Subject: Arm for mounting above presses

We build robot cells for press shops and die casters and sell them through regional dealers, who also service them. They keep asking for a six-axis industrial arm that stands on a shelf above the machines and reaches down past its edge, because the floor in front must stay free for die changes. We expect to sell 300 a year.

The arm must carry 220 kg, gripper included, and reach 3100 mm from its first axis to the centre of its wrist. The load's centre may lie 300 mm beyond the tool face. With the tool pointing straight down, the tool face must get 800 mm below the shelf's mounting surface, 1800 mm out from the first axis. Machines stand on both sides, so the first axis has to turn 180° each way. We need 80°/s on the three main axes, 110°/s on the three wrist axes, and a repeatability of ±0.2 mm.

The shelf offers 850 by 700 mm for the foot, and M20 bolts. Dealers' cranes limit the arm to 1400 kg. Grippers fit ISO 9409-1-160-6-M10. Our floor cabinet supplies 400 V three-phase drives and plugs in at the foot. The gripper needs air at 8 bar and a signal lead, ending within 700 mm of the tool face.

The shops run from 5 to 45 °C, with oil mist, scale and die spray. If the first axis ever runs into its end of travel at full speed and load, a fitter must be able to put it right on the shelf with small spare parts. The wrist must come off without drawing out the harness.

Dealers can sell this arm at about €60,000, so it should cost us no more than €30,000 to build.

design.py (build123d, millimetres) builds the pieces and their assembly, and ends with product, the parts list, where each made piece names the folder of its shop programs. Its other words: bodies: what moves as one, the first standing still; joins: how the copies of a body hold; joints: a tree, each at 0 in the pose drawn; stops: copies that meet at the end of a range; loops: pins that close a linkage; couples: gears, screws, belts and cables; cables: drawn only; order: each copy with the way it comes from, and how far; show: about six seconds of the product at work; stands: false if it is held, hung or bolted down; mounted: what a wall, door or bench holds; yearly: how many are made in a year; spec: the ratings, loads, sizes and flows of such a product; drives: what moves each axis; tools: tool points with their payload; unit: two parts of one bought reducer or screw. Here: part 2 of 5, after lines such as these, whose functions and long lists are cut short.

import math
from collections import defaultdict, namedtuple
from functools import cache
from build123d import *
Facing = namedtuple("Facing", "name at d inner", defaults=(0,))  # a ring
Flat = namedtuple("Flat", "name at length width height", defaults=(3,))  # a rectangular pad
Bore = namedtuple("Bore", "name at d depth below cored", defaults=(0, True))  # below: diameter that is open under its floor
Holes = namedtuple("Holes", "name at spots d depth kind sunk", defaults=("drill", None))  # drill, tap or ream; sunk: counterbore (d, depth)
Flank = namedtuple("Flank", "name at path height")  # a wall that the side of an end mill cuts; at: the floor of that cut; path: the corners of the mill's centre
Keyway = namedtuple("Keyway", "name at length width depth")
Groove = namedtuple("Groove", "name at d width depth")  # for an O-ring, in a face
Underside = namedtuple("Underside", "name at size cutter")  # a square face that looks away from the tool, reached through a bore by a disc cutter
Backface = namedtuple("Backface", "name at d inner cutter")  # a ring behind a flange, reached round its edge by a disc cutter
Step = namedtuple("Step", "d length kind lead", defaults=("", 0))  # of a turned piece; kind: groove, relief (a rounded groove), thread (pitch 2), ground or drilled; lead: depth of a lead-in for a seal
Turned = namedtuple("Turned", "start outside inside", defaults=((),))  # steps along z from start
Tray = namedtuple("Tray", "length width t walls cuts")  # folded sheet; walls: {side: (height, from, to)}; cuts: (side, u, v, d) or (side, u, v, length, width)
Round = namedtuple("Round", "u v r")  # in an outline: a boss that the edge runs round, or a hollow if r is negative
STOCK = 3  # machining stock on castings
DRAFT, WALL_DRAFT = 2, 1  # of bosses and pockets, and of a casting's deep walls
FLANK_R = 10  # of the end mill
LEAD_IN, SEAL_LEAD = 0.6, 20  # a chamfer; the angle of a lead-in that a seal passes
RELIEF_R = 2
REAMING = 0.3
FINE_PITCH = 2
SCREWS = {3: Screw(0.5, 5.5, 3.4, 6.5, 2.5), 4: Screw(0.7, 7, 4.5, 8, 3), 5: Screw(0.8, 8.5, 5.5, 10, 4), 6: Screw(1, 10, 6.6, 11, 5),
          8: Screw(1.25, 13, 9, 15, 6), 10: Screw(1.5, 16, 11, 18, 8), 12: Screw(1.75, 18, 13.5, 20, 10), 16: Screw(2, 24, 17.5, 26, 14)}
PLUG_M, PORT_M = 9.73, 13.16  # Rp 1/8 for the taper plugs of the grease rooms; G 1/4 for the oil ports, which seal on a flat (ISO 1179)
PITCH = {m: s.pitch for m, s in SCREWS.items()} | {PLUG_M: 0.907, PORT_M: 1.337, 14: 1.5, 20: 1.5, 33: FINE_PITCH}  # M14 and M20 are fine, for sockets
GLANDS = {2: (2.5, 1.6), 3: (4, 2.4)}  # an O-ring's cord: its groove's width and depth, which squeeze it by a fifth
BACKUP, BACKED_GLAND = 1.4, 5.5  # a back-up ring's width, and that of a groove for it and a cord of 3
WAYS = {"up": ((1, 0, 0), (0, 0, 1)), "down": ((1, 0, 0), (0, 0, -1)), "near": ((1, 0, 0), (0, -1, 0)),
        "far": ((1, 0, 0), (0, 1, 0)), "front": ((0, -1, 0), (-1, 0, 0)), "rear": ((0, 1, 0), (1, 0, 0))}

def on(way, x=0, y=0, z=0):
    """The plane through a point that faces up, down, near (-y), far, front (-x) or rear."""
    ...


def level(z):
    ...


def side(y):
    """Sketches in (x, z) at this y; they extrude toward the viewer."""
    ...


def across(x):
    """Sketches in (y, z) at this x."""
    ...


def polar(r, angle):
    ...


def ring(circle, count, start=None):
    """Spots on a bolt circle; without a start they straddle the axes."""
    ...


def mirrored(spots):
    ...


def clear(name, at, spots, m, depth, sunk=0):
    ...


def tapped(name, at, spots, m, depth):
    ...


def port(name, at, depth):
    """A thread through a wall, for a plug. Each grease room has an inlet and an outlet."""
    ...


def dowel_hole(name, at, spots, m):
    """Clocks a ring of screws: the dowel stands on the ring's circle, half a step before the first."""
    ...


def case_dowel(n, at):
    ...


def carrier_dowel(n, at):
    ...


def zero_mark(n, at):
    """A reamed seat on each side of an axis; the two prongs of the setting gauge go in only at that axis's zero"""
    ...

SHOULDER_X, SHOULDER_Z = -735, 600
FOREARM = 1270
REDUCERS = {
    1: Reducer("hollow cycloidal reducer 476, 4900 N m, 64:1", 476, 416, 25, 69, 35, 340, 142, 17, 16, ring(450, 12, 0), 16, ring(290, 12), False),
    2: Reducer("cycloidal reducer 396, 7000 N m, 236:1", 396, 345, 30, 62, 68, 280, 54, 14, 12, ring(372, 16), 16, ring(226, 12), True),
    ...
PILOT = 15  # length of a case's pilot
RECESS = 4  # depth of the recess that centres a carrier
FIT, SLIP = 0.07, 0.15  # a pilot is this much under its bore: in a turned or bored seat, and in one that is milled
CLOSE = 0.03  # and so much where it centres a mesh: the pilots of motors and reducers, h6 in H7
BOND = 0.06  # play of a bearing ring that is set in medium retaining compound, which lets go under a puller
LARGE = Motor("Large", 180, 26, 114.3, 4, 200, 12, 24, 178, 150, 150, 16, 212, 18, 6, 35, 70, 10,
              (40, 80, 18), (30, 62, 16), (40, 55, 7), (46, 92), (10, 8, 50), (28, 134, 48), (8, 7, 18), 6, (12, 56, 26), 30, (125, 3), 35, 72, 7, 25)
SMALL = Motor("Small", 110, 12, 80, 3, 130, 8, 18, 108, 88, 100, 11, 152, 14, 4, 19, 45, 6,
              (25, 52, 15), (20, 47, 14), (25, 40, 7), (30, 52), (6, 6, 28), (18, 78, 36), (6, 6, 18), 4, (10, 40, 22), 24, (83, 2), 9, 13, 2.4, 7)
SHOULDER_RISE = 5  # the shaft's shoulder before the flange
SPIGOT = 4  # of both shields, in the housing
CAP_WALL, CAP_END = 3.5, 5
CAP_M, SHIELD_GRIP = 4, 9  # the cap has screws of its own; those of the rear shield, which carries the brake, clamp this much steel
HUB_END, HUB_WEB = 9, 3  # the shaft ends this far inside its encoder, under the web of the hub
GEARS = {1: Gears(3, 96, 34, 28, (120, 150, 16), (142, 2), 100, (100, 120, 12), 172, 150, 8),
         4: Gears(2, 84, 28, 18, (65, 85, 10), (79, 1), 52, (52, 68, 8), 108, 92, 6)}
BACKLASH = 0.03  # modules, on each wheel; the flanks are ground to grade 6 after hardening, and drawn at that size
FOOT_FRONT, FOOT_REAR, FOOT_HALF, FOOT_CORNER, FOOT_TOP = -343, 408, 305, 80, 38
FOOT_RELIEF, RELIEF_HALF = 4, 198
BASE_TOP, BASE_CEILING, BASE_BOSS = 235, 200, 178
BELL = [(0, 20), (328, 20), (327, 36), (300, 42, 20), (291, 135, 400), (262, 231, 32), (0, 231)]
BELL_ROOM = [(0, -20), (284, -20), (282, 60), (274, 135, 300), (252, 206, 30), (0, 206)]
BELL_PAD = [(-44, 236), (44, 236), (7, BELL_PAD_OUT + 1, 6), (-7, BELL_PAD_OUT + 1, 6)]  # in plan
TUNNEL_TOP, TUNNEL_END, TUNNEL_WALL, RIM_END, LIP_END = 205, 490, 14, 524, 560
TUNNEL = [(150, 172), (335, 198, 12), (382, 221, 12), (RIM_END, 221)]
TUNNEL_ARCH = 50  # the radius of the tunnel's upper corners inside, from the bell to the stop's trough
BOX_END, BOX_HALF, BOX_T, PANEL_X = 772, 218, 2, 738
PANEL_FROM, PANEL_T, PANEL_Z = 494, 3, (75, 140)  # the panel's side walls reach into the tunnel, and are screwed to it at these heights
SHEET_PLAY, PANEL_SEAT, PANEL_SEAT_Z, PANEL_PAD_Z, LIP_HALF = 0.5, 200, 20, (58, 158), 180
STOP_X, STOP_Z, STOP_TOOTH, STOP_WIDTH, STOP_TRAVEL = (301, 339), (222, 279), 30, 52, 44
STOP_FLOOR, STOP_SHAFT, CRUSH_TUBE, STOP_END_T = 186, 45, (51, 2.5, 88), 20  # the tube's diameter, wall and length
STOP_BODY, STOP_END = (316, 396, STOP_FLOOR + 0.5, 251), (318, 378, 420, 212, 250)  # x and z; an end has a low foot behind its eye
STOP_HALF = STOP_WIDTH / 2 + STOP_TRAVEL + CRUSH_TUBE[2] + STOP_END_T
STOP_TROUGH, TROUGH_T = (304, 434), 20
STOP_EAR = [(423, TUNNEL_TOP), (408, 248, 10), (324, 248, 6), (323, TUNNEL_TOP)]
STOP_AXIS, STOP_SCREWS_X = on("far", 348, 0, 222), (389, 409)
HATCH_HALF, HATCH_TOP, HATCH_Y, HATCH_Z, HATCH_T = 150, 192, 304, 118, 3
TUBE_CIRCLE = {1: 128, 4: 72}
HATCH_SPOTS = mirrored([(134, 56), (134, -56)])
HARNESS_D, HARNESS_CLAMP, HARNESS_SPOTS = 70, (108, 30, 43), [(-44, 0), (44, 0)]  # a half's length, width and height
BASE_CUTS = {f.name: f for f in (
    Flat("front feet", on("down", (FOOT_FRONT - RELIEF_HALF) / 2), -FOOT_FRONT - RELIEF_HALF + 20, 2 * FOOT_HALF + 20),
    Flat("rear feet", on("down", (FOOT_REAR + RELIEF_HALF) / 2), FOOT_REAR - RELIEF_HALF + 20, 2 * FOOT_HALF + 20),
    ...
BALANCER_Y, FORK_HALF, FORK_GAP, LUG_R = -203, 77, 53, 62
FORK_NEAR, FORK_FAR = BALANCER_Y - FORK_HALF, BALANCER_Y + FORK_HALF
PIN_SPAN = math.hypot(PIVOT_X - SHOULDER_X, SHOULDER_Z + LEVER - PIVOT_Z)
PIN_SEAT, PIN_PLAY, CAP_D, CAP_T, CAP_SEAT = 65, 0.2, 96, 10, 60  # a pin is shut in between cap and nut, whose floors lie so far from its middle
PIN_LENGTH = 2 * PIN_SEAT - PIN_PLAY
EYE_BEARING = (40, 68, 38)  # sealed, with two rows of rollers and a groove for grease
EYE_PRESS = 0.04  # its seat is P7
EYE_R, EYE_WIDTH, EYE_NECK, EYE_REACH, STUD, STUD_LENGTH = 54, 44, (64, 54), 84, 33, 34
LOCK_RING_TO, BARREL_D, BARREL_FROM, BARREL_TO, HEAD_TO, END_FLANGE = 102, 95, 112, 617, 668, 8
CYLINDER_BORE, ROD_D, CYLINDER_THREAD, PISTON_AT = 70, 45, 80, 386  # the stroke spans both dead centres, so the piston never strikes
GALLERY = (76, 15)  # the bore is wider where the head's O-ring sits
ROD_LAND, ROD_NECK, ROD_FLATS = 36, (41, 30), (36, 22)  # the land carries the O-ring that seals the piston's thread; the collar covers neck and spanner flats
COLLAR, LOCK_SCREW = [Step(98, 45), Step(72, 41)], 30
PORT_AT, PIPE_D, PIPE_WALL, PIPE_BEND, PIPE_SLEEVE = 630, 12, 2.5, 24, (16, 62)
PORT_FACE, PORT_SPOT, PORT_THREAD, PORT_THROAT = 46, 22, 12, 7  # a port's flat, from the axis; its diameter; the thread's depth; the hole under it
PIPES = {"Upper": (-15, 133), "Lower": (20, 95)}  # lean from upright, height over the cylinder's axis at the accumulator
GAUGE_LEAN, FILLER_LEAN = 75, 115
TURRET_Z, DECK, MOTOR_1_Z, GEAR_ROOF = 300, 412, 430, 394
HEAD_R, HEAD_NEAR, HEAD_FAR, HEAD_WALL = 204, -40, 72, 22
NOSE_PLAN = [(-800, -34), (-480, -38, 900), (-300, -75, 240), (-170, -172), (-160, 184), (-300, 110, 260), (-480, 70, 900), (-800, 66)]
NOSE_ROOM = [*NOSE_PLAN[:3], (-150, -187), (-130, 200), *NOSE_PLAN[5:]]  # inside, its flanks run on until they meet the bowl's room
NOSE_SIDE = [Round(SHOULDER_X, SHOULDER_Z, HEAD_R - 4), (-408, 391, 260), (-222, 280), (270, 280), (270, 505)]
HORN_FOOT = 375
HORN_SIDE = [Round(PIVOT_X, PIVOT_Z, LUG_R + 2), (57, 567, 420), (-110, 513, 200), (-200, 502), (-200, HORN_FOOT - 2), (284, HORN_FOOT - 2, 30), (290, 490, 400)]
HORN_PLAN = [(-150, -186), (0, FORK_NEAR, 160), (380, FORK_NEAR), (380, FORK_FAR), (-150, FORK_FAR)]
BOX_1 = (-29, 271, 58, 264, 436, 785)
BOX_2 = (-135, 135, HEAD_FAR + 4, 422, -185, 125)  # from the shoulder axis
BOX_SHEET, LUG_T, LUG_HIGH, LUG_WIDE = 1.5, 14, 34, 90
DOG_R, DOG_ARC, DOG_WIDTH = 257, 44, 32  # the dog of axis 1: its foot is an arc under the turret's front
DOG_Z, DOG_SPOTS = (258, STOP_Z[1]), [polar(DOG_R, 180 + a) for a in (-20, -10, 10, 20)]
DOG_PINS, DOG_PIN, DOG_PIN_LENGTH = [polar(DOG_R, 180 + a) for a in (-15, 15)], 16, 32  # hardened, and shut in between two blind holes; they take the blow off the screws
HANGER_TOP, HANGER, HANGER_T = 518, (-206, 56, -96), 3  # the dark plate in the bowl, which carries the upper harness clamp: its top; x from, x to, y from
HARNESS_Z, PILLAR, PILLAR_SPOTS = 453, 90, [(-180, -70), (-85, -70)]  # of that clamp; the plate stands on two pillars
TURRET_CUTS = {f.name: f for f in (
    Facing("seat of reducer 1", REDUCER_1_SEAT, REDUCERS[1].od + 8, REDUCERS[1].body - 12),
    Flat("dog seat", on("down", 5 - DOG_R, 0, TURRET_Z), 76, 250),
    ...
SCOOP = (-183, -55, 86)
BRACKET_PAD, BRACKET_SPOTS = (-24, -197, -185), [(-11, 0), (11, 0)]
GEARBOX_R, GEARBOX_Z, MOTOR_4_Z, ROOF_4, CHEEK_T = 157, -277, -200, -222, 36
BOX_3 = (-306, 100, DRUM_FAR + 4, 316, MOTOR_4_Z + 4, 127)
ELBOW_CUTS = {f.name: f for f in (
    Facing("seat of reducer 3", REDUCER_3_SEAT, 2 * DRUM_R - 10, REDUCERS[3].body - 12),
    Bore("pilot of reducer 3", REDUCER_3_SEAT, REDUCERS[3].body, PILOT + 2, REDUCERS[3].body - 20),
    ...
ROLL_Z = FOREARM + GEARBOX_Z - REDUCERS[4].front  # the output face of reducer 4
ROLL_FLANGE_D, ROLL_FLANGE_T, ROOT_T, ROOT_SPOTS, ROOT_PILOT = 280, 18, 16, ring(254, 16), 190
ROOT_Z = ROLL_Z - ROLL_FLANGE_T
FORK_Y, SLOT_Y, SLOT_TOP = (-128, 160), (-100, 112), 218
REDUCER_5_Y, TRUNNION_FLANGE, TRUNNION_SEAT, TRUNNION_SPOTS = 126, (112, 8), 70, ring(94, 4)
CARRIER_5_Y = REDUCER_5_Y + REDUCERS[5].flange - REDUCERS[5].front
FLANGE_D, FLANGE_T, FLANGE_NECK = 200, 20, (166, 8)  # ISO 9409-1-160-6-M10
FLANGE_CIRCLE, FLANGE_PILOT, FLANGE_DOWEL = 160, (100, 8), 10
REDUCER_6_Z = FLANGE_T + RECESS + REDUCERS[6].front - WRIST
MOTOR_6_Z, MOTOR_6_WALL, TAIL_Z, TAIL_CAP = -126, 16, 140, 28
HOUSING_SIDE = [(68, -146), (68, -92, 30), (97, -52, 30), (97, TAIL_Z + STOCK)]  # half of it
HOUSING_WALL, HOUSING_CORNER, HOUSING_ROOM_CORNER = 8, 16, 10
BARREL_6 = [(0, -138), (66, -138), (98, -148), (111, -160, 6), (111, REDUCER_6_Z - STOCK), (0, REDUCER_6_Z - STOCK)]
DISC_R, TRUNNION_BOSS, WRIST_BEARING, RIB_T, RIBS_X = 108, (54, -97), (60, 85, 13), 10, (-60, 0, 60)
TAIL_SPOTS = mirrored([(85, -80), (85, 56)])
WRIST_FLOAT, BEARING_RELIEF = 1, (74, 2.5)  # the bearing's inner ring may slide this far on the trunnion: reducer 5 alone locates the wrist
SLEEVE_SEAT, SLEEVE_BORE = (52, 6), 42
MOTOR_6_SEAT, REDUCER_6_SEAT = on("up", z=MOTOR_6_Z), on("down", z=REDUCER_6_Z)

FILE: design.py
WRIST_CUTS = {f.name: f for f in (
    Facing("seat of reducer 6", REDUCER_6_SEAT, 230, REDUCERS[6].body - 12),
    Bore("pilot of reducer 6", REDUCER_6_SEAT, REDUCERS[6].body, PILOT + 2, REDUCERS[6].body - 20),
    Bore("pilot of motor 6", on("down", z=MOTOR_6_Z - MOTOR_6_WALL), SMALL.pilot, MOTOR_6_WALL + STOCK, 200),
    Underside("seat of motor 6", on("down", z=MOTOR_6_Z), SMALL.frame + 6, SMALL.pilot - 4),
    tapped("screws of motor 6", on("down", z=MOTOR_6_Z - MOTOR_6_WALL), ring(SMALL.bolts, 4), SMALL.bolt_m, -MOTOR_6_WALL),
    tapped("screws of reducer 6", REDUCER_6_SEAT, REDUCERS[6].case_spots, REDUCERS[6].case_m, 15),
    Facing("disc", on("far", y=CARRIER_5_Y + RECESS), 2 * DISC_R + 4, 60),
    Bore("recess of carrier 5", on("far", y=CARRIER_5_Y + RECESS), REDUCERS[5].hub, RECESS, 60, False),
    tapped("screws of carrier 5", on("far", y=CARRIER_5_Y), REDUCERS[5].out_spots, REDUCERS[5].out_m, 68 - HOUSING_WALL - CARRIER_5_Y),
    Facing("bearing boss", on("near", y=TRUNNION_BOSS[1]), 2 * TRUNNION_BOSS[0] + 6, 70),
    Bore("bearing seat", on("near", y=TRUNNION_BOSS[1]), WRIST_BEARING[1] + BOND, WRIST_BEARING[2], SLEEVE_SEAT[0] - 2 * STOCK),
    Bore("bearing relief", on("near", y=TRUNNION_BOSS[1] + WRIST_BEARING[2]), *BEARING_RELIEF, SLEEVE_SEAT[0] - 2 * STOCK, False),
    Bore("sleeve seat", on("near", y=TRUNNION_BOSS[1] + WRIST_BEARING[2] + BEARING_RELIEF[1]), *SLEEVE_SEAT, 100),
    case_dowel(6, REDUCER_6_SEAT), carrier_dowel(5, on("far", y=CARRIER_5_Y)),
    zero_mark(5, on("front", -DISC_R, CARRIER_5_Y - 4)), zero_mark(6, on("far", 0, BARREL_6[3][0], REDUCER_6_Z + 10)),
    Flat("tail", on("up", 0, -12, TAIL_Z), 206, 172),
    tapped("cap screws", on("up", z=TAIL_Z), TAIL_SPOTS, 5, 12),
    port("plugged spare hole", on("front", -HOUSING_SIDE[2][0] - 0.5, -45, 85), HOUSING_WALL + 0.5),
    *(port(f"grease 6, {name}", on(way, s * 113, 0, -160), 34) for name, way, s in (("inlet", "rear", 1), ("outlet", "front", -1))))}


# ================================================================ pieces of the motors
def rear_face(m):
    return -m.shield - m.length


def stack_top(m):
    return -m.shield - SPIGOT - 2 - m.coil


def brake_face(m):
    return rear_face(m) - m.plate


def cap_end(m):
    return brake_face(m) - m.brake[2] - m.encoder[2] - 1 - CAP_END


def tie_spots(m):
    return ring((m.tube + m.stator) / 2, 4, 22.5)


def cap_spots(m):
    return ring((m.tube + m.stator) / 2, 4, 67.5)


def brake_spots(m):
    return ring(m.brake[1] - 3.5 * m.brake_m, 3, 90)


def encoder_spots(m):
    return ring(m.encoder[1] + 8, 2, 0)


def encoder_thread(m):
    return tapped("encoder", level(m.brake[2]), encoder_spots(m), 3, 8)


def power_socket(m):
    return 20, m.socket, m.socket, (m.tube - m.stator) / 2 - 1


def socket_seats(m):
    """Where the power socket and the encoder socket are screwed in."""
    return Plane((m.tube / 2, 0, rear_face(m) + SPIGOT + 10.5), (0, 0, -1), (1, 0, 0)), on("down", 0, -m.encoder[1] / 2 - 10, cap_end(m))


def key_seats(m):
    """The middle of the output key and of the brake's key, on the shaft's surface."""
    return on("rear", m.shaft / 2, 0, m.reach - 4 - m.key[2] / 2), on("rear", m.brake[0] / 2, 0, brake_face(m) - 3 - m.brake_key[2] / 2)


def stepped(start, *steps):
    """Steps from (diameter, the z where it ends, kind, lead)."""
    ends = [start, *(s[1] for s in steps)]
    return [Step(s[0], b - a, *s[2:]) for s, a, b in zip(steps, ends, ends[1:])]


def motor_shaft(m):
    start, rear = brake_face(m) - m.brake[2] - m.encoder[2] + HUB_END, rear_face(m) + SPIGOT
    return Turned(start, stepped(start, (m.encoder[0] - 0.02, brake_face(m) - m.brake[2] + 2), (m.brake[0] - 0.02, rear - m.rear[2]), (m.rear[0] + 0.01, rear, "ground"),
                                 (m.rotor[0] - 0.04, stack_top(m)), (m.rotor[0] + 6, stack_top(m) + 6), (m.front[0] + 6, -m.shield - SPIGOT),
                                 (m.front[0] + 0.01, SHOULDER_RISE, "ground"), (m.shaft - 0.02, m.reach, "ground")))


def shaft_cuts(m):
    return [*(Keyway(name, at, key[2], key[0], 0.6 * key[1]) for name, at, key in zip(("output key", "brake key"), key_seats(m), (m.key, m.brake_key))),
            tapped("encoder screw", on("down", z=motor_shaft(m).start), [(0, 0)], 5, 12), tapped("end screw", level(m.reach), [(0, 0)], m.end_m, 2.4 * m.end_m)]


def motor_housing(m):
    return Turned(rear_face(m), [Step(m.tube, m.length)], stepped(rear_face(m), (m.stator + 0.05, stack_top(m)), (m.stator - 4, -m.shield)))


def housing_cuts(m):
    return {f.name: f for f in (tapped("front screws", level(-m.shield), tie_spots(m), m.tie_m, 3 * m.tie_m),
                                tapped("rear screws", level(rear_face(m)).reverse(), [(u, -v) for u, v in tie_spots(m)], m.tie_m, 3 * m.tie_m),
                                tapped("power socket", socket_seats(m)[0], [(0, 0)], 20, (m.stator - m.tube) / 2 - 1))}


def shield_turning(m):
    back = -m.shield - SPIGOT
    return Turned(back, [Step(m.stator - 4 - FIT, SPIGOT), Step(round(1.38 * m.frame), m.shield), Step(m.pilot - CLOSE, m.rise)],
                  stepped(back, (m.front[1] + BOND, back + m.front[2]), (m.front[0] + 10, m.rise - m.seal[2]), (m.seal[1], m.rise)))


def shield_cuts(m):
    return [clear("flange screws", level(0), ring(m.bolts, 4), m.bolt_m, m.shield), clear("housing screws", level(0), tie_spots(m), m.tie_m, m.shield, m.tie_m + 1),
            Groove("O-ring groove", level(0), sum(m.o_ring), *GLANDS[m.o_ring[1]])]


def rear_shield(m):
    floor = rear_face(m) + SPIGOT - m.rear[2] - 0.2
    return Turned(brake_face(m), [Step(m.tube, m.plate), Step(m.stator + 0.05 - FIT, SPIGOT)], stepped(brake_face(m), (m.rear[0] + 10, floor), (m.rear[1], rear_face(m) + SPIGOT)))


def rear_shield_cuts(m):
    face = on("down", z=brake_face(m))
    return {f.name: f for f in (clear("housing screws", face, [(u, -v) for u, v in tie_spots(m)], m.tie_m, m.plate, m.plate - SHIELD_GRIP),
                                tapped("cap screws", face, [(u, -v) for u, v in cap_spots(m)], CAP_M, 8),
                                tapped("brake screws", face, brake_spots(m), m.brake_m, -m.plate - SPIGOT),
                                Holes("brake leads", face, [(m.brake[1] / 2 - 3, 0)], 5, m.plate + SPIGOT))}


def cap_cuts(m):
    return [tapped("encoder socket", socket_seats(m)[1], [(0, 0)], 14, -CAP_END)]


# ================================================================ pieces of the centre drives of axes 1 and 4
MOTORS = {1: LARGE, 2: LARGE, 3: LARGE, 4: SMALL, 5: SMALL, 6: SMALL}
WHEEL_Z = {1: MOTOR_1_Z - LARGE.reach + 1, 4: MOTOR_4_Z - SMALL.reach + 1}
ROOF = {1: GEAR_ROOF, 4: ROOF_4}
INPUT_REACH = {2: 130, 3: 115, 6: 80}
TUBE_RING = 7  # the O-ring of a cable tube, over its flange
WASHERS = {10: (48, 5), 6: (28, 3)}


def wheel_blank(n):
    g = GEARS[n]
    rise = ROOF[n] - WHEEL_Z[n]
    return Turned(0, [Step(g.module * (g.wheel + 2), g.face), Step(g.bearing[0] + 7, rise - g.face), Step(g.bearing[0] + 0.01, g.bearing[2], "ground")],
                  [Step(g.hub, 3, "ground"), Step(g.tube + 4, rise + g.bearing[2] - 3)])


def wheel_cuts(n):
    g = GEARS[n]
    return [clear("screws", level(g.face), ring(g.circle, 6), g.m, g.face - 3, g.m + 1)]


def pinion_blank(n):
    g, m = GEARS[n], MOTORS[n]
    length = m.reach + 1 - SHOULDER_RISE
    return Turned(SHOULDER_RISE, [Step(m.shaft + 18, length - g.face - 4), Step(g.module * (g.pinion + 2), g.face + 4)], [Step(m.shaft, length, "ground")])


def end_washer(m):
    """Holds a pinion or a pulley on its shaft."""
    return Turned(0, [Step(*WASHERS[m.end_m])], [Step(SCREWS[m.end_m].clear, WASHERS[m.end_m][1], "drilled")])


def cable_tube(n, length):
    seat, (width, depth) = GEARS[n].tube + 4, GLANDS[3]
    return Turned(-6, stepped(-6, (TUBE_CIRCLE[n] + 14, 0), (seat - SLIP, TUBE_RING - width / 2), (seat - 2 * depth, TUBE_RING + width / 2, "groove"), (seat - SLIP, 2 * TUBE_RING), (seat - 4, length, "", 2)),
                  [Step(seat - 12, length + 6)])


TUBES = {1: cable_tube(1, MOTOR_1_Z + 4 - BASE_CEILING), 4: cable_tube(4, FOREARM + MOTOR_4_Z + 4 - ROOT_Z + RECESS)}
TUBE_CUTS = {n: [clear("screws", on("down", z=-6), ring(TUBE_CIRCLE[n], 4), 6, 6)] for n in TUBES}

# ================================================================ turned pieces of the wrist
ROLL_FLANGE = Turned(ROOT_Z - RECESS, [Step(ROOT_PILOT - SLIP, RECESS), Step(ROLL_FLANGE_D, ROLL_FLANGE_T + RECESS)],
                     [Step(GEARS[4].tube + 4, ROLL_FLANGE_T + RECESS), Step(REDUCERS[4].hub, RECESS)])
ROLL_CUTS = {f.name: f for f in (
    clear("carrier screws", on("down", z=ROOT_Z - RECESS), REDUCERS[4].out_spots, REDUCERS[4].out_m, ROLL_FLANGE_T + RECESS),
    tapped("forearm screws", on("down", z=ROOT_Z), ROOT_SPOTS, 10, -ROLL_FLANGE_T - RECESS),
    tapped("tube screws", on("down", z=ROOT_Z - RECESS), ring(TUBE_CIRCLE[4], 4), 6, 12),
    carrier_dowel(4, on("up", z=ROLL_Z)), dowel_hole("root", on("down", z=ROOT_Z), ROOT_SPOTS, 10),
    tapped("zeroing pin", on("front", -ROLL_FLANGE_D / 2, 0, ROOT_Z + 11), [(0, 0)], 8, 12))}
TRUNNION = Turned(0, [Step(*TRUNNION_FLANGE), Step(TRUNNION_SEAT - FIT, SLOT_Y[0] - FORK_Y[0] - TRUNNION_FLANGE[1]), Step(66, TRUNNION_BOSS[1] - SLOT_Y[0] - WRIST_FLOAT),
                      Step(WRIST_BEARING[0] - CLOSE, WRIST_BEARING[2] + WRIST_FLOAT)], [Step(50, TRUNNION_BOSS[1] - FORK_Y[0] + WRIST_BEARING[2])])
TRUNNION_CUTS = [clear("screws", on("down"), TRUNNION_SPOTS, 6, TRUNNION_FLANGE[1])]
SLEEVE_AT = WRIST_CUTS["sleeve seat"].at.offset(-SLEEVE_SEAT[1])  # it turns with the wrist and holds motor 6's leads in the trunnion
SLEEVE_LENGTH = SLEEVE_AT.origin.Y - TRUNNION_BOSS[1]  # it ends flush with the bearing's boss, and comes out of the fork with the wrist
CABLE_SLEEVE = Turned(0, stepped(0, (SLEEVE_SEAT[0] - BOND, SLEEVE_SEAT[1]), (48, SLEEVE_LENGTH)), [Step(SLEEVE_BORE, SLEEVE_LENGTH)])
GROMMET_SQUEEZE = 2.9  # on its diameter
GROMMET_T, GROMMET_HOLES = 12, [(7, -10, 9), (-7, -10, 6)]  # x, z and diameter of its holes
TOOL_FLANGE = Turned(0, [Step(FLANGE_D, FLANGE_T), Step(*FLANGE_NECK)], stepped(0, FLANGE_PILOT, (94, FLANGE_T + RECESS), (REDUCERS[6].hub, FLANGE_T + FLANGE_NECK[1])))
TOOL_CUTS = [clear("carrier screws", on("down"), REDUCERS[6].out_spots, REDUCERS[6].out_m, FLANGE_T + RECESS, 11),
             tapped("tool screws", on("down"), ring(FLANGE_CIRCLE, 6, 30), 10, 12),
             Holes("tool dowel", on("down"), [(FLANGE_CIRCLE / 2, 0)], FLANGE_DOWEL, 12, "ream")]
TOOL_DOWEL = carrier_dowel(6, level(FLANGE_T + RECESS))
TOOL_CUTS += [TOOL_DOWEL, zero_mark(6, on("far", 0, FLANGE_D / 2, FLANGE_T / 2))]

# ================================================================ turned pieces of the balancer; z runs from the rear pin to the front one
RELIEF = Step(STUD - 4.2, 6, "relief")
STUD_STEPS = [Step(STUD, STUD_LENGTH - RELIEF.length, "thread"), RELIEF]
PLUG_STEPS = [Step(BARREL_D, END_FLANGE), Step(CYLINDER_THREAD - 3, 4, "groove"), Step(CYLINDER_THREAD, 13, "thread")]
MOUTH_STEPS = [Step(CYLINDER_THREAD, 18, "thread"), Step(CYLINDER_THREAD - FINE_PITCH, 4)]
MOUTH = sum(s.length for s in MOUTH_STEPS)
# The bore is honed after the saddles are welded on. The piston goes in from the front, over the lead-in.
BARREL = Turned(BARREL_FROM, [Step(BARREL_D, BARREL_TO - BARREL_FROM)],
                [*MOUTH_STEPS, Step(CYLINDER_BORE, MOUTH), Step(CYLINDER_BORE, BARREL_TO - BARREL_FROM - 3 * MOUTH - GALLERY[1], lead=2), Step(*GALLERY, lead=1), *MOUTH_STEPS[::-1]])
BREATHER = on("front", -BARREL_D / 2, 0, BARREL_FROM + MOUTH - 1)  # a filter for the air behind the piston
BARREL_CUTS = [tapped("breather", BREATHER, [(0, 0)], 5, (CYLINDER_BORE - BARREL_D) / 2)]
# The rear eye is screwed on until its pin lies square to the saddles, and the ring locks it there.
BARREL_BASE = Turned(EYE_REACH - STUD_LENGTH, [Step(STUD, BARREL_FROM - END_FLANGE - RELIEF.length - EYE_REACH + STUD_LENGTH, "thread"), RELIEF, *PLUG_STEPS])
BASE_SPANNER = [Holes("pin spanner", on("down", z=BARREL_FROM - END_FLANGE), ring(64, 2), 6, 6)]
LOCK_RING = Turned(EYE_REACH, [Step(BARREL_D, LOCK_RING_TO - EYE_REACH)], stepped(EYE_REACH, (STUD, LOCK_RING_TO - 5, "thread"), (STUD + 3, LOCK_RING_TO)))
RING_CUTS = [Holes("hook spanner", on(way, 0, s * BARREL_D / 2, (EYE_REACH + LOCK_RING_TO) / 2), [(0, 0)], 8, 7) for way, s in (("far", 1), ("near", -1))]
GUIDE, ROD_SEAL, HEAD_LAND = (55, 15), 7, (ROD_D + 0.3, 5)  # guide, seal, the land that backs it, and outside that a wiper as large as the seal
SEAL_AT, HEAD_BORE = HEAD_TO - 2 * ROD_SEAL - HEAD_LAND[1], GUIDE[0] + 2
HEAD_STEPS = [Step(GALLERY[0] - FIT, 3), Step(GALLERY[0] - 2 * GLANDS[3][1], BACKED_GLAND, "groove"), Step(GALLERY[0] - FIT, 10), *PLUG_STEPS[:0:-1], Step(BARREL_D, HEAD_TO - BARREL_TO)]
HEAD_FROM = HEAD_TO - sum(s.length for s in HEAD_STEPS)
CYLINDER_HEAD = Turned(HEAD_FROM, HEAD_STEPS, stepped(HEAD_FROM, (HEAD_BORE, SEAL_AT - GUIDE[1]), (GUIDE[0], SEAL_AT + ROD_SEAL), (HEAD_LAND[0], HEAD_TO - ROD_SEAL), (GUIDE[0], HEAD_TO)))
HEAD_CUTS = [Holes("pin spanner", level(HEAD_TO), ring(66, 2), 6, 5)]
# The oil ports lie in the head's wall of 19. It is screwed home in its own barrel and scribed before they are cut, so that they line up with the saddles.
PORT_LEANS = [*(lean for lean, _ in PIPES.values()), GAUGE_LEAN, FILLER_LEAN]
PORT_SEAT = on("rear", PORT_FACE, 0, PORT_AT)
PORT_CUTS = [Facing("flat for the seal", PORT_SEAT, PORT_SPOT), tapped("port", PORT_SEAT, [(0, 0)], PORT_M, PORT_THREAD), Holes("throat", PORT_SEAT, [(0, 0)], PORT_THROAT, PORT_FACE - HEAD_BORE / 2)]
PORTS = [Plane(Rot(0, 0, lean) * PORT_SEAT.location) for lean in PORT_LEANS]
HEAD_PORTS = [f._replace(at=at) for at in PORTS for f in PORT_CUTS]
LAND_STEPS = [Step(ROD_LAND - FIT, 6.5), Step(ROD_LAND - 2 * GLANDS[3][1], BACKED_GLAND, "groove"), Step(ROD_LAND - FIT, 6)]
GUIDE_RING, PISTON_SEAL = Step(CYLINDER_BORE - 3, 10, "groove"), Step(CYLINDER_BORE - 10, 8, "groove")  # the piston rides on two rings, and its steel stays clear of the bore
PISTON_STEPS = [Step(CYLINDER_BORE - 0.4, 4), GUIDE_RING, Step(CYLINDER_BORE - 0.4, 8)]
PISTON_LENGTH = 2 * sum(s.length for s in PISTON_STEPS) + PISTON_SEAL.length
PISTON = Turned(PISTON_AT - PISTON_LENGTH, [*PISTON_STEPS, PISTON_SEAL, *PISTON_STEPS[::-1]], [Step(STUD, STUD_LENGTH, "thread"), Step(ROD_LAND, PISTON_LENGTH - STUD_LENGTH)])
PISTON_CUTS = [Holes("pin spanner", on("down", z=PISTON.start), ring(50, 2), 6, 7)]
NECK_AT = PIN_SPAN - EYE_REACH - ROD_NECK[1]
ROD = Turned(PISTON.start, [*STUD_STEPS, *LAND_STEPS, *stepped(PISTON_AT, (ROD_D, NECK_AT - 20, "ground"), (ROD_D, NECK_AT, "ground", 2)), Step(*ROD_NECK), *STUD_STEPS[::-1]])
ROD_CUTS = [Flat("spanner flat", on(way, s * ROD_FLATS[0] / 2, 0, NECK_AT + ROD_FLATS[1] / 2 + 1), 60, ROD_FLATS[1], 3) for way, s in (("rear", 1), ("front", -1))]
COLLAR_AT = PIN_SPAN - EYE_REACH - sum(s.length for s in COLLAR)
ROD_COLLAR = Turned(COLLAR_AT, COLLAR, [Step(ROD_D + 0.1, sum(s.length for s in COLLAR))])
COLLAR_CUTS = [tapped("lock screw", on("rear", COLLAR[0].d / 2, 0, COLLAR_AT + 24), [(0, 0)], 12, (ROD_D - COLLAR[0].d) / 2)]
# One screw from the near side clamps the bearing's inner ring between the noses of the caps; the far cap is bonded in its fork, and the near one stands off it.
PIVOT_PIN = Turned(-PIN_LENGTH / 2, [Step(EYE_BEARING[0] - CLOSE, PIN_LENGTH, "ground")], [Step(SCREWS[12].clear, PIN_LENGTH, "drilled")])
CAP_SINK, CAP_NOSE, CAP_GAP = 13, 48, 0.5


def pivot_cap(gap, *bore):
    nose = EYE_BEARING[2] / 2
    return Turned(nose, stepped(nose, (CAP_NOSE, EYE_WIDTH / 2 + 1), (CAP_SEAT - FIT, FORK_HALF + gap), (CAP_D, FORK_HALF + CAP_T)), stepped(nose, (EYE_BEARING[0], PIN_SEAT), *bore))


PIVOT_CAP = pivot_cap(CAP_GAP, (SCREWS[12].clear, FORK_HALF + CAP_T - CAP_SINK), (28, FORK_HALF + CAP_T))
PIVOT_NUT = pivot_cap(0, (8, FORK_HALF + CAP_T, "drilled"))

NUT_THREAD = tapped("tie screw", level(FORK_HALF + CAP_T), [(0, 0)], 12, PIN_SEAT - FORK_HALF - CAP_T)
NIPPLE_SEAT = on("far", y=EYE_R + 1)
EYE_CUTS = [*(Facing(f"{way} face", on(way, z=s * EYE_WIDTH / 2), 2 * EYE_R - 18, 44) for way, s in (("down", -1), ("up", 1))),
            Bore("bearing seat", level(EYE_WIDTH / 2), EYE_BEARING[1] - EYE_PRESS, (EYE_WIDTH + EYE_BEARING[2]) / 2, 44, False),
            Bore("shoulder", on("down", z=-EYE_WIDTH / 2), EYE_BEARING[1] - 8, (EYE_WIDTH - EYE_BEARING[2]) / 2, 100, False),
            tapped("grease nipple", NIPPLE_SEAT, [(0, 0)], 6, EYE_BEARING[1] / 2 - EYE_R - 1),
            Flat("neck", on("rear", EYE_REACH), EYE_NECK[0] + 14, EYE_NECK[1] + 16), tapped("thread", on("rear", EYE_REACH), [(0, 0)], STUD, STUD_LENGTH + 3)]

# ================================================================ the stop of axis 1
DOG_CUTS = [Flat("foot", on("up", 5 - DOG_R, 0, TURRET_Z), 64, 240), clear("screws", on("down", z=DOG_Z[1]), DOG_SPOTS, 12, TURRET_Z - DOG_Z[1], 2),
            Holes("pins", level(TURRET_Z), DOG_PINS, DOG_PIN, DOG_PIN_LENGTH - TURRET_CUTS["dog pins"].depth + 0.5, "ream")]
STOP_CUTS = [Flat("front step", on("down", STOP_BODY[0] - 20, 0, STOP_Z[0]), 40, STOP_WIDTH + 30, STOP_Z[0] - STOP_BODY[2]),
             Flat("rear step", on("up", STOP_X[1] + 35, 0, STOP_BODY[3]), 70, STOP_WIDTH + 30, STOP_Z[1] - STOP_BODY[3]),
             *(Flank(f"{name} side of the tooth", level(STOP_BODY[3]), [(x, s * (STOP_TOOTH / 2 + FLANK_R)) for x in (STOP_X[0] - 12, STOP_X[1] + 2)], STOP_Z[1] - STOP_BODY[3]) for name, s in (("near", -1), ("far", 1))),
             Bore("shaft", STOP_AXIS.offset(STOP_WIDTH / 2), STOP_SHAFT + 0.05, STOP_WIDTH, 100, False)]
STOP_END_CUTS = [Flat("foot", on("up", STOP_END[1] + 28, 0, STOP_END[3]), 56, STOP_END_T + 30, STOP_END[4] - STOP_END[3]),
                 clear("screws", level(STOP_END[3]), [(x, 0) for x in STOP_SCREWS_X], 12, STOP_END[3] - STOP_FLOOR),
                 Bore("shaft", STOP_AXIS.offset(STOP_END_T / 2), STOP_SHAFT, STOP_END_T, 100, False)]


# ================================================================ sheet metal; the base's outside lies on z = 0 and the walls rise from it
def motor_box(size, walls, cuts):
    length, width, height = size
    return Tray(length, width, BOX_SHEET, {s: (height, *span) for s, span in walls.items()}, cuts)


def vent_row(middle, count):
    return [middle + VENT_STEP * (k - (count - 1) / 2) for k in range(count)]


def box_side(size, top, pattern, vents=0):
    """A box that is too deep to fold whole has two of its walls as an angle, welded in: its tray, and where that lies."""
    (length, width, height), t = size, BOX_SHEET
    at = Plane(top.location * on("rear", -length / 2, -t / 2, (height + t) / 2).location)
    return Tray(width - t, height - t, t, {"-x": (length - t,)}, [*matching(at, pattern), ("base", (width - t) / 2, (t - height) / 2, 6), ("-x", (t - height) / 2, length - t, 6),
                                                                   *(("-x", VENT[1] - height / 2, v, *VENT[::-1]) for v in vent_row(length / 2, vents))]), at


CORNER = {"+x": (), "+y": ()}
BOX_1_SIZE, BOX_3_SIZE = (tuple(b[k + 1] - b[k] for k in (0, 2, 4)) for b in (BOX_1, BOX_3))
BOX_2_SIZE = (BOX_2[1] - BOX_2[0], BOX_2[5] - BOX_2[4], BOX_2[3] - BOX_2[2])
BOX_1_TOP, BOX_3_TOP = (on("down", (b[0] + b[1]) / 2, (b[2] + b[3]) / 2, b[5]) for b in (BOX_1, BOX_3))
BOX_2_TOP = on("near", SHOULDER_X, BOX_2[3], SHOULDER_Z + (BOX_2[4] + BOX_2[5]) / 2)
HOOD_TOP, PANEL_FLOOR = on("down", (TUNNEL_END + 1 + BOX_END) / 2, 0, TUNNEL_TOP), on("up", (PANEL_FROM + PANEL_X) / 2, 0, PANEL_SEAT_Z)
BRACKET_OUT, BRACKET_LOW, CLAMP_FOOT, CONDUIT_D = -270, -214, 10, 44
CLAMP_HIGH = CLAMP_FOOT + CONDUIT_D / 2
BRACKET_FLOOR = on("up", BRACKET_PAD[0], (BRACKET_PAD[1] + BRACKET_OUT) / 2, BRACKET_LOW)
HANGER_AT = on("down", (HANGER[0] + HANGER[1]) / 2, (HANGER[2] - HARNESS_CLAMP[2]) / 2, HANGER_TOP)
HANGER_FACE = on("far", 0, -HARNESS_CLAMP[2], HARNESS_Z)
BRACKET_CLAMP = on("near", BRACKET_PAD[0], BRACKET_OUT, SCOOP[1])
SOCKETS, SOCKET_Z, SOCKET_CUT, SOCKET_SPOTS = {"Power": -95, "Signal": 95}, 100, (112, 36), mirrored([(65, 16), (65, -16)])  # size 24 B
EARTH_AT, LUG_REACH, LUG_SHEET, TOOTHED_WASHER, NUT_6 = (0, 44), 20, 1, (6.4, 11, 0.7), 5.2
AIR_AT, UNION = (0, 150), (14, 17, 24)  # the inlet for the user's air; a union's thread, flats and length
VENT, VENT_STEP = (8, 60), 20  # slots in the far walls of the motor boxes, too narrow for a finger
ENCODER_HEADERS, TRUNK_HEADER = [(-40, y) for y in (-55, -33, -11, 11, 33, 55)], (40, -33)  # on the board
CELL_AT, CELL_PEG, CELL_PEG_D = (32, 32), (6, 23.25), 2.65  # holder of an AA cell
BOARD, BOARD_AT, BOARD_SPOTS, STANDOFF = (110, 150, 1.6), (3, 112), mirrored([(50, 70), (50, -70)]), 15


def matching(at, *patterns):
    """Clearance holes in a tray that is placed at a plane, over the tapped holes that hold it."""
    cuts = []
    for f in patterns:
        way = at.to_local_coords(f.at.origin + f.at.z_dir) - at.to_local_coords(f.at.origin)
        for spot in f.spots:
            p = at.to_local_coords(f.at.from_local_coords(spot))
            face = ("base", p.X, p.Y) if abs(way.Z) > 0.5 else ("+-"[way.X < 0] + "x", p.Y, p.Z) if abs(way.X) > 0.5 else ("+-"[way.Y < 0] + "y", p.X, p.Z)
            cuts.append((*face, SCREWS[f.d].clear))
    return cuts


def named(cuts, start):
    return [f for name, f in cuts.items() if name.startswith(start)]


TURRET_SIDE, SHOULDER_SIDE = box_side(BOX_1_SIZE, BOX_1_TOP, TURRET_CUTS["box 1, front"], 11), box_side(BOX_2_SIZE, BOX_2_TOP, TURRET_CUTS["box 2, front"])
PANEL_HALF, PANEL_WALL = PANEL_SEAT - SHEET_PLAY, (None, (PANEL_X - PANEL_FROM) / 2 - 3 * PANEL_T)
LAP = (48, 80, BOX_3_SIZE[2] - 6)  # an angle that laps the elbow box's near front corner: its legs and height
LAP_AT = on("far", BOX_3[0] + (LAP[0] - BOX_SHEET) / 2, BOX_3[2] - BOX_SHEET, BOX_3[4] + BOX_3_SIZE[2] / 2)
TRAYS = {
    "turret box side": TURRET_SIDE[0],
    "shoulder box side": SHOULDER_SIDE[0],
    "turret box": motor_box(BOX_1_SIZE, CORNER, [*matching(BOX_1_TOP, TURRET_CUTS["box 1, rear"]), ("+y", -92, BOX_1_SIZE[2], 80, 220)]),
    "shoulder box": motor_box(BOX_2_SIZE, CORNER, [*matching(BOX_2_TOP, TURRET_CUTS["box 2, rear"]), ("+x", -90, BOX_2_SIZE[2], 56, 170),
                                                   *(("base", u, v, *VENT) for u in vent_row(0, 9) for v in (-90, 90))]),
    "elbow box": motor_box(BOX_3_SIZE, {"+x": (), "-x": (), "+y": (None, 3), "-y": ()},
                           [*matching(BOX_3_TOP, *named(ELBOW_CUTS, "box")), *(("-y", u, VENT[1], *VENT) for u in vent_row(0, 15))]),
    "elbow box corner": Tray(LAP[0] + BOX_SHEET, LAP[2], BOX_SHEET, {"-x": (LAP[1],)}, [("-x", LAP[2] / 2 - 10, LAP[1] / 2, 6)]),
    "hood": Tray(BOX_END - TUNNEL_END - 1, 2 * BOX_HALF, BOX_T, {s: (TUNNEL_TOP - FOOT_RELIEF,) for s in ("+y", "-y")}, matching(HOOD_TOP, *named(BASE_CUTS, "hood"))),
    "panel": Tray(PANEL_X - PANEL_FROM, 2 * PANEL_HALF, PANEL_T,
                  {"+x": (TUNNEL_TOP - BOX_T - 1 - PANEL_FLOOR.origin.Z, BOX_T + 1 - BOX_HALF, BOX_HALF - BOX_T - 1), "+y": (PANEL_Z[1], *PANEL_WALL), "-y": (PANEL_Z[1], *PANEL_WALL)},
                  [*matching(PANEL_FLOOR, *named(BASE_CUTS, ("tray", "panel"))), *(("base", BOARD_AT[0] + u, BOARD_AT[1] + v, SCREWS[3].clear) for u, v in BOARD_SPOTS),
                   ("+x", *EARTH_AT, SCREWS[6].clear), ("+x", *AIR_AT, UNION[0] + 0.5),
                   *(("+x", y, SOCKET_Z, *SOCKET_CUT) for y in SOCKETS.values()), *(("+x", y + u, SOCKET_Z + v, SCREWS[4].clear) for y in SOCKETS.values() for u, v in SOCKET_SPOTS)]),
    "hatch": Tray(2 * HATCH_HALF - 4, 2 * (HATCH_TOP - HATCH_Z) - 4, HATCH_T, {}, [("base", u, v, SCREWS[6].clear) for u, v in HATCH_SPOTS]),
    "hanger": Tray(HANGER[1] - HANGER[0], -HARNESS_CLAMP[2] - HANGER[2], HANGER_T, {"-y": (HANGER_TOP - HARNESS_Z + HARNESS_CLAMP[1] / 2, -HANGER[1] - HANGER_AT.origin.X, None)},
                   matching(HANGER_AT, TURRET_CUTS["pillars"], tapped("clamp", HANGER_FACE, HARNESS_SPOTS, 8, -HANGER_T))),
    "bracket": Tray(46, BRACKET_PAD[1] - BRACKET_OUT, 3, {"+y": (44,), "-y": (SCOOP[1] - BRACKET_LOW + 18,)},
                    [*((s, u, BRACKET_PAD[2] - BRACKET_LOW, d) for u, _ in BRACKET_SPOTS for s, d in (("+y", SCREWS[8].clear), ("-y", 14))), ("-y", 0, SCOOP[1] - BRACKET_LOW, SCREWS[8].clear)])}


# ================================================================ sketches and features
def flat_face(edges):
    face = Face(Wire(edges))
    return face if face.normal_at().Z > 0 else Face(face.wrapped.Reversed())


def outline(corners):
    """A face through corners (u, v), or (u, v, radius) where they are rounded; with Rounds among them it runs anticlockwise."""
    runs, turns = [], []
    for a, b in zip(corners, [*corners[1:], corners[0]]):
        ra, rb = (c.r if isinstance(c, Round) else 0 for c in (a, b))
        heading = math.atan2(b[1] - a[1], b[0] - a[0]) + math.asin((ra - rb) / math.dist(a[:2], b[:2]))
        out = Vector(math.sin(heading), -math.cos(heading))
        runs.append((Vector(*a[:2]) + out * ra, Vector(*b[:2]) + out * rb, Vector(-out.Y, out.X)))
    for k, c in enumerate(corners):
        (_, arrive, come), (leave, _, go) = runs[k - 1], runs[k]
        back = c[2] * math.tan(math.radians(come.get_angle(go)) / 2) if len(c) > 2 and not isinstance(c, Round) else 0
        turns.append((arrive - come * back, come, leave + go * back))
    edges = []
    for k, (start, come, end) in enumerate(turns):
        edges.append(Edge.make_line(turns[k - 1][2], start))
        if (end - start).length > 1e-6:
            edges.append(Edge.make_tangent_arc(start, come, end))
    return flat_face(edges)


def wrap(circles, inset=0):
    """A face whose edge runs anticlockwise round circles (u, v, radius), like a belt."""
    return outline([Round(u, v, r - inset) for u, v, r in circles])


def shrunk(face, by):
    return flat_face(face.outer_wire().offset_2d(-by).edges()) if by else face


def block(u0, u1, v0, v1, r=0):
    return outline([(u, v, r) for u, v in ((u0, v0), (u1, v0), (u1, v1), (u0, v1))])


def pad(length, width, r=0):
    return block(-length / 2, length / 2, -width / 2, width / 2, r)


def disc(d, u=0, v=0):
    return Pos(u, v) * Face(Wire.make_circle(d / 2))


def oval(gap, d):
    """An upright pad for two holes."""
    return wrap([(0, -gap / 2, d / 2), (0, gap / 2, d / 2)])


def spun(corners, at=Plane.XY):
    """A solid of revolution about a plane's normal, from corners (radius, height)."""
    return at * Solid.revolve(Plane.XZ * outline(corners), 360, Axis.Z)


def tube(at, d, low, high, inner=0):
    return spun([(inner / 2, low), (d / 2, low), (d / 2, high), (inner / 2, high)], at)


def drafted(parting, face, below, above, angle=WALL_DRAFT):
    """A body that narrows both ways from a plane, as a pattern does from its parting."""
    halves = [Solid.extrude_taper(face, (0, 0, height), angle) for height in (above, below) if height]
    if below:
        halves[-1] = halves[-1].mirror(Plane.XY)
    return parting * (halves[0].fuse(halves[1]) if halves[1:] else halves[0])


def blind(f):
    """A tapped or reamed hole is blind, unless its depth is negative: then it runs through that much metal."""
    return f.kind != "drill" and f.depth > 0


def drill_depth(f):
    return abs(f.depth) + blind(f) * ((1.6 if f.d == PORT_M else 3) * PITCH[f.d] if f.kind == "tap" else 0.51)


def cutter(f):
    """The solids that a machined feature takes away."""
    if isinstance(f, Facing):
        return [tube(f.at, f.d, 0, STOCK + 2, f.inner)]
    if isinstance(f, Flat):
        return [Solid.extrude(f.at * pad(f.length, f.width, 10), f.at.z_dir * (f.height + 2))]
    if isinstance(f, Flank):
        return [Solid.extrude(f.at * wrap([(*a, FLANK_R), (*b, FLANK_R)]), f.at.z_dir * (f.height + 2)) for a, b in zip(f.path, f.path[1:])]
    if isinstance(f, Keyway):
        return [Solid.extrude(f.at.offset(1) * oval(f.length - f.width, f.width), f.at.z_dir * -(f.depth + 1))]
    if isinstance(f, Groove):
        return [tube(f.at, f.d + f.width, -f.depth, 0.01, f.d - f.width)]
    if isinstance(f, Underside):
        return [Solid.extrude(f.at * pad(f.size, f.size, f.cutter / 2), f.at.z_dir * -(STOCK + 2))]
    if isinstance(f, Backface):
        return [tube(f.at, f.d, -STOCK - 2, 0, f.inner)]
    if isinstance(f, Bore):
        r, low = f.d / 2, -f.depth - (f.below > f.d)
        return [spun([(0, low), (r, low), (r, -LEAD_IN), (r + LEAD_IN, 0), (r + LEAD_IN, 0.01), (r, 0.01), (r, STOCK + 2), (0, STOCK + 2)], f.at)]
    r, depth = f.d / 2, drill_depth(f)
    if blind(f):
        core = r - (PITCH[f.d] if f.kind == "tap" else REAMING) / 2
        section = [(0, -depth), (core, -depth), (core, -f.depth), (r, -f.depth)]
    else:
        section = [(0, -depth - 1), (r, -depth - 1)]
    if f.sunk:
        section += [(r, -f.sunk[1]), (f.sunk[0] / 2, -f.sunk[1])]
    hole = spun([*section, (section[-1][0], STOCK), (0, STOCK)])
    return [hole.moved(f.at.location * Pos(u, v)) for u, v in f.spots]


def machine(features):
    """Cuts the features from the part that is being built."""
    for f in features:
        add(cutter(f), mode=Mode.SUBTRACT, clean=False)


def core_out(features):
    """Casts the bores of the part that is being built hollow, with their stock."""
    for f in features:
        if isinstance(f, Bore) and f.cored:
            add(tube(f.at, f.d - 2 * STOCK, -f.depth + (-STOCK if f.below > f.d else STOCK), 2 * STOCK + 1), mode=Mode.SUBTRACT)


def blend(radius, *points):
    """Rounds the edges of the part that is being built which pass nearest to the points."""
    fillet([edges().sort_by_distance(p)[0] for p in points], radius)


def finished(blank, cuts):
    with BuildPart() as piece:
        add(blank)
        machine(cuts)
    return piece.part


def sunken(s):
    return s.kind in ("groove", "relief")


def chamfers(steps, k, inside):
    """The depths of those at the two edges of step k; an edge that stands out gets one."""
    s, sizes = steps[k], []
    for other in (steps[k - 1] if k else None, steps[k + 1] if k + 1 < len(steps) else None):
        rise = (other.d - s.d if inside else s.d - other.d) / 2 if other else 9
        size = s.lead or (1.5 if s.kind == "thread" else LEAD_IN)
        sizes.append(0 if rise < (1 if s.lead else 1.1) or s.kind == "drilled" or other and sunken(other) else size if rise - size > 0.45 else rise)
    return sizes


def run_of(s):
    """The length of a step's chamfers for each mm of their depth."""
    return 1 / math.tan(math.radians(SEAL_LEAD)) if s.lead else 1


def contour(steps, start, inside=False):
    """(radius, z) along the steps of a turned piece."""
    points, z, way = [], start, -1 if inside else 1
    for k, s in enumerate(steps):
        r, (low, high) = s.d / 2, chamfers(steps, k, inside)
        points += [(r, z, RELIEF_R), (r, z + s.length, RELIEF_R)] if s.kind == "relief" else [(r - way * low, z), (r, z + low * run_of(s)), (r, z + s.length - high * run_of(s)), (r - way * high, z + s.length)]
        z += s.length
    return [p for k, p in enumerate(points) if not k or math.dist(p[:2], points[k - 1][:2]) > 1e-6]


def turned(t, cuts=()):
    outside = contour(t.outside, t.start)
    inside = contour(t.inside, t.start, True) if t.inside else [(0, t.start), (0, outside[-1][1])]
    with BuildPart() as piece:
        revolve(Plane.XZ * outline(outside + inside[::-1]), Axis.Z)
        machine(cuts)
    return piece.part


def teeth(module, count):
    """An involute spur wheel of 20 degrees, with a tooth on +x."""
    pitch, pressure = module * count / 2, math.radians(20)
    base, root, tip = pitch * math.cos(pressure), pitch - 1.25 * module, pitch + module + 0.05

    def half(r):
        a = math.acos(min(base / r, 1))
        return math.degrees((math.pi / 2 - BACKLASH) * module / (2 * pitch) + math.tan(pressure) - pressure - math.tan(a) + a)
    foot, step, edges = max(base, root + 0.3 * module), 360 / count, []
    flank = [(r, half(r)) for r in (foot, (foot + tip) / 2, tip)]
    heel = half(max(base, root)) + math.degrees(0.08 * module / root)
    for k in range(count):
        rise, fall = ([polar(r, k * step + way * a) for r, a in flank] for way in (-1, 1))
        before, after, onward = (polar(root, k * step + a) for a in (-heel, heel, step - heel))
        edges += [Edge.make_line(before, rise[0]), Edge.make_three_point_arc(*rise), Edge.make_line(rise[2], fall[2]),
                  Edge.make_three_point_arc(*fall[::-1]), Edge.make_line(fall[0], after), Edge.make_line(after, onward)]
    return flat_face(edges)


def keyway_depth(d, key):
    """Of a hub's keyway (DIN 6885), from the axis."""
    return d / 2 + 0.4 * key[1] + 0.2


def keyway(d, key):
    return block(0, keyway_depth(d, key), -key[0] / 2, key[0] / 2)


def wall_frame(tray, name):
    """The outside of a tray's wall: u along it, v up, and the sign by which u runs along the tray's own axis."""
    way = {"+x": "rear", "-x": "front", "+y": "far", "-y": "near"}[name]
    normal = Vector(WAYS[way][1])
    frame = Plane(Vector(normal.X * tray.length / 2, normal.Y * tray.width / 2), Vector(-normal.Y, normal.X), normal)
    return frame, frame.x_dir.X + frame.x_dir.Y


def tray_floor(tray):
    """The flat of the base, between the bends; the inside radius is one thickness."""
    return [s * (size / 2 - 2 * tray.t * (sign + axis in tray.walls)) for axis, size in (("x", tray.length), ("y", tray.width)) for sign, s in (("-", -1), ("+", 1))]


def wall_span(tray, name):
    floor = tray_floor(tray)[2:] if name[1] == "x" else tray_floor(tray)[:2]
    return [whole if part is None else part for whole, part in zip(floor, tray.walls[name][1:] or (None, None))]


def opening(u, v, *size):
    return disc(size[0], u, v) if len(size) == 1 else Pos(u, v) * pad(*size, 3)


def folded(tray):
    t = tray.t
    with BuildPart() as sheet:
        extrude(block(*tray_floor(tray)), t)
        for name, (height, *_) in tray.walls.items():
            frame, sign = wall_frame(tray, name)
            low, high = sorted(sign * u for u in wall_span(tray, name))
            section = outline([(-2 * t - 0.01, 0), (0, 0, 2 * t), (0, height), (-t, height), (-t, t, t), (-2 * t - 0.01, t)])
            extrude(Plane(frame.origin + frame.x_dir * high, frame.z_dir, -frame.x_dir) * section, high - low)
        for name, u, v, *size in tray.cuts:
            frame, sign = (level(t), 1) if name == "base" else wall_frame(tray, name)
            extrude(frame * opening(sign * u, v, *size), -t, mode=Mode.SUBTRACT)
    return sheet.part


# ================================================================ castings
# Each has a split pattern, and its outside is drafted from the parting: the base's under the foot, the forearm's at x = 0, the upper arm's along its side walls,
# and the others' at y = 0. Cores form the rooms, and the few places that lie behind an overhang.
def tunnel_plan(end):
    half = [*TUNNEL[:-1], (end, TUNNEL[-1][1])]
    return outline([(c[0], -c[1], *c[2:]) for c in half] + half[::-1])


def base_room(grow=0):
    inner, wall = TUNNEL_TOP - TUNNEL_WALL + grow, TUNNEL_WALL + TUNNEL[-1][1] - BOX_HALF - grow
    floor = FOOT_RELIEF + TUNNEL_WALL - grow
    plan = level(floor) * shrunk(tunnel_plan(LIP_END + wall + 10), wall)
    with BuildPart() as mouth:
        extrude(plan, inner - floor)
        split(bisect_by=across(STOP_TROUGH[0]), keep=Keep.BOTTOM)
        blend(TUNNEL_ARCH + grow, *((STOP_TROUGH[0] - TUNNEL_ARCH, y, inner) for y in (-BOX_HALF, BOX_HALF)))
    with BuildPart() as room:
        extrude(plan, inner - floor)
        split(bisect_by=across(STOP_TROUGH[0]))
        add(mouth.part)
        extrude(level(STOP_FLOOR - TROUGH_T + grow) * block(STOP_TROUGH[0] - 12 + grow, STOP_TROUGH[1] + 12 - grow, -250, 250), 2 * TROUGH_T, mode=Mode.SUBTRACT)
        if not grow:
            extrude(level(0) * block(PANEL_FROM - 2, LIP_END + 20, -LIP_HALF, LIP_HALF), PANEL_SEAT_Z + STOCK, mode=Mode.SUBTRACT)
            for s in (1, -1):
                extrude(across(PANEL_FROM - 2) * Pos(s * (PANEL_SEAT - STOCK + 10), sum(PANEL_PAD_Z) / 2) * pad(20, PANEL_PAD_Z[1] - PANEL_PAD_Z[0], 3), 80, mode=Mode.SUBTRACT)
        add(spun([(r and r + grow, z + grow, *more) for r, z, *more in BELL_ROOM]))
        extrude(on("near", 0, HATCH_Y + 20, HATCH_Z) * pad(2 * (HATCH_HALF - 32 + grow), 104 + 2 * grow, 16), 110)
        if not grow:
            add(tube(Plane.XY, 2 * BASE_BOSS, BASE_CEILING - STOCK, BASE_TOP), mode=Mode.SUBTRACT)
        add(tube(Plane.XY, GEARS[1].tube + 4 - 2 * (STOCK - grow), BASE_CEILING - 10, BASE_TOP + STOCK + 1))
    return room.part


@cache
def base_casting():
    foot, parting = block(FOOT_FRONT, FOOT_REAR, -FOOT_HALF, FOOT_HALF, FOOT_CORNER), level(FOOT_RELIEF)
    with BuildPart() as tunnel:  # with the ears of the stop
        add(drafted(parting, tunnel_plan(RIM_END), 0, STOP_Z[1]))
        extrude(side(FOOT_HALF) * outline([(0, 0), (BOX_END, 0), (BOX_END, TUNNEL_TOP), *STOP_EAR, (0, TUNNEL_TOP)]), 2 * FOOT_HALF, mode=Mode.INTERSECT)
    with BuildPart() as base:
        add(spun(BELL))
        extrude(parting * foot, FOOT_TOP - FOOT_RELIEF)
        add(drafted(parting, shrunk(foot, 0.5), 0, BASE_TOP, DRAFT), mode=Mode.INTERSECT)
        for x0, x1 in ((FOOT_FRONT, -RELIEF_HALF), (RELIEF_HALF, FOOT_REAR)):
            add(drafted(parting, (shrunk(foot, 3) & block(x0, x1, -FOOT_HALF, FOOT_HALF)).faces()[0], FOOT_RELIEF + STOCK, 0, DRAFT))
        add(tunnel.part)
        extrude(parting * block(PANEL_FROM, LIP_END, -LIP_HALF, LIP_HALF), PANEL_SEAT_Z + STOCK - FOOT_RELIEF)
        add(drafted(level(BASE_TOP - 10), disc(2 * BASE_BOSS + 20), 0, 10 + STOCK, DRAFT))
        for angle in (0, 90, 180):  # zeroing pads
            add(Rot(0, 0, angle) * drafted(level(BASE_TOP - 55), outline(BELL_PAD), 0, 50))
        extrude(side(HATCH_Y) * outline(mirrored([(HATCH_HALF + 3, FOOT_TOP - 10), (HATCH_HALF, HATCH_TOP, 10)])), 110)
        top = STOP_EAR[1][1] + 2
        add(drafted(level(top), block(*STOP_TROUGH, 2 - STOP_HALF, STOP_HALF - 2, 8), top - STOP_FLOOR - STOCK, 0), mode=Mode.SUBTRACT)
        add(base_room(), mode=Mode.SUBTRACT)
    return base.part


def make_base():
    return finished(base_casting(), BASE_CUTS.values())


def gear_room(at, r, depth):
    """The cored room behind a reducer's pilot."""
    return spun([(0, -depth), (r.body / 2 - 10, -depth, 8), (r.body / 2 - 10, 10), (0, 10)], at)


def turret_nose(inset):
    with BuildPart() as nose:
        extrude(level(TURRET_Z - 40) * shrunk(outline(NOSE_ROOM if inset else NOSE_PLAN), inset), 580)
        add(drafted(side(0), shrunk(outline(NOSE_SIDE), inset), 260, 260), mode=Mode.INTERSECT)
        if not inset:
            blend(16, *((-600, y, z) for y in (HEAD_NEAR, HEAD_FAR) for z in (400, 760)))
        split(bisect_by=level(TURRET_Z + 4 + inset))
    return nose.part


def turret_horn():
    """The fork that carries the balancer's rear pin."""
    with BuildPart() as horn:
        add(drafted(side(FORK_FAR + 10), outline(HORN_SIDE), 0, 2 * FORK_HALF + 20))
        extrude(level(360) * outline(HORN_PLAN), 400, mode=Mode.INTERSECT)
        blend(5, (200, FORK_NEAR, 680), (200, FORK_FAR, 680))
        extrude(across(-300) * outline([(FORK_NEAR, HORN_FOOT + 4, 26), (FORK_FAR + 20, HORN_FOOT), (FORK_FAR + 20, 800), (FORK_NEAR, 800)]), 700, mode=Mode.INTERSECT)
    return horn.part
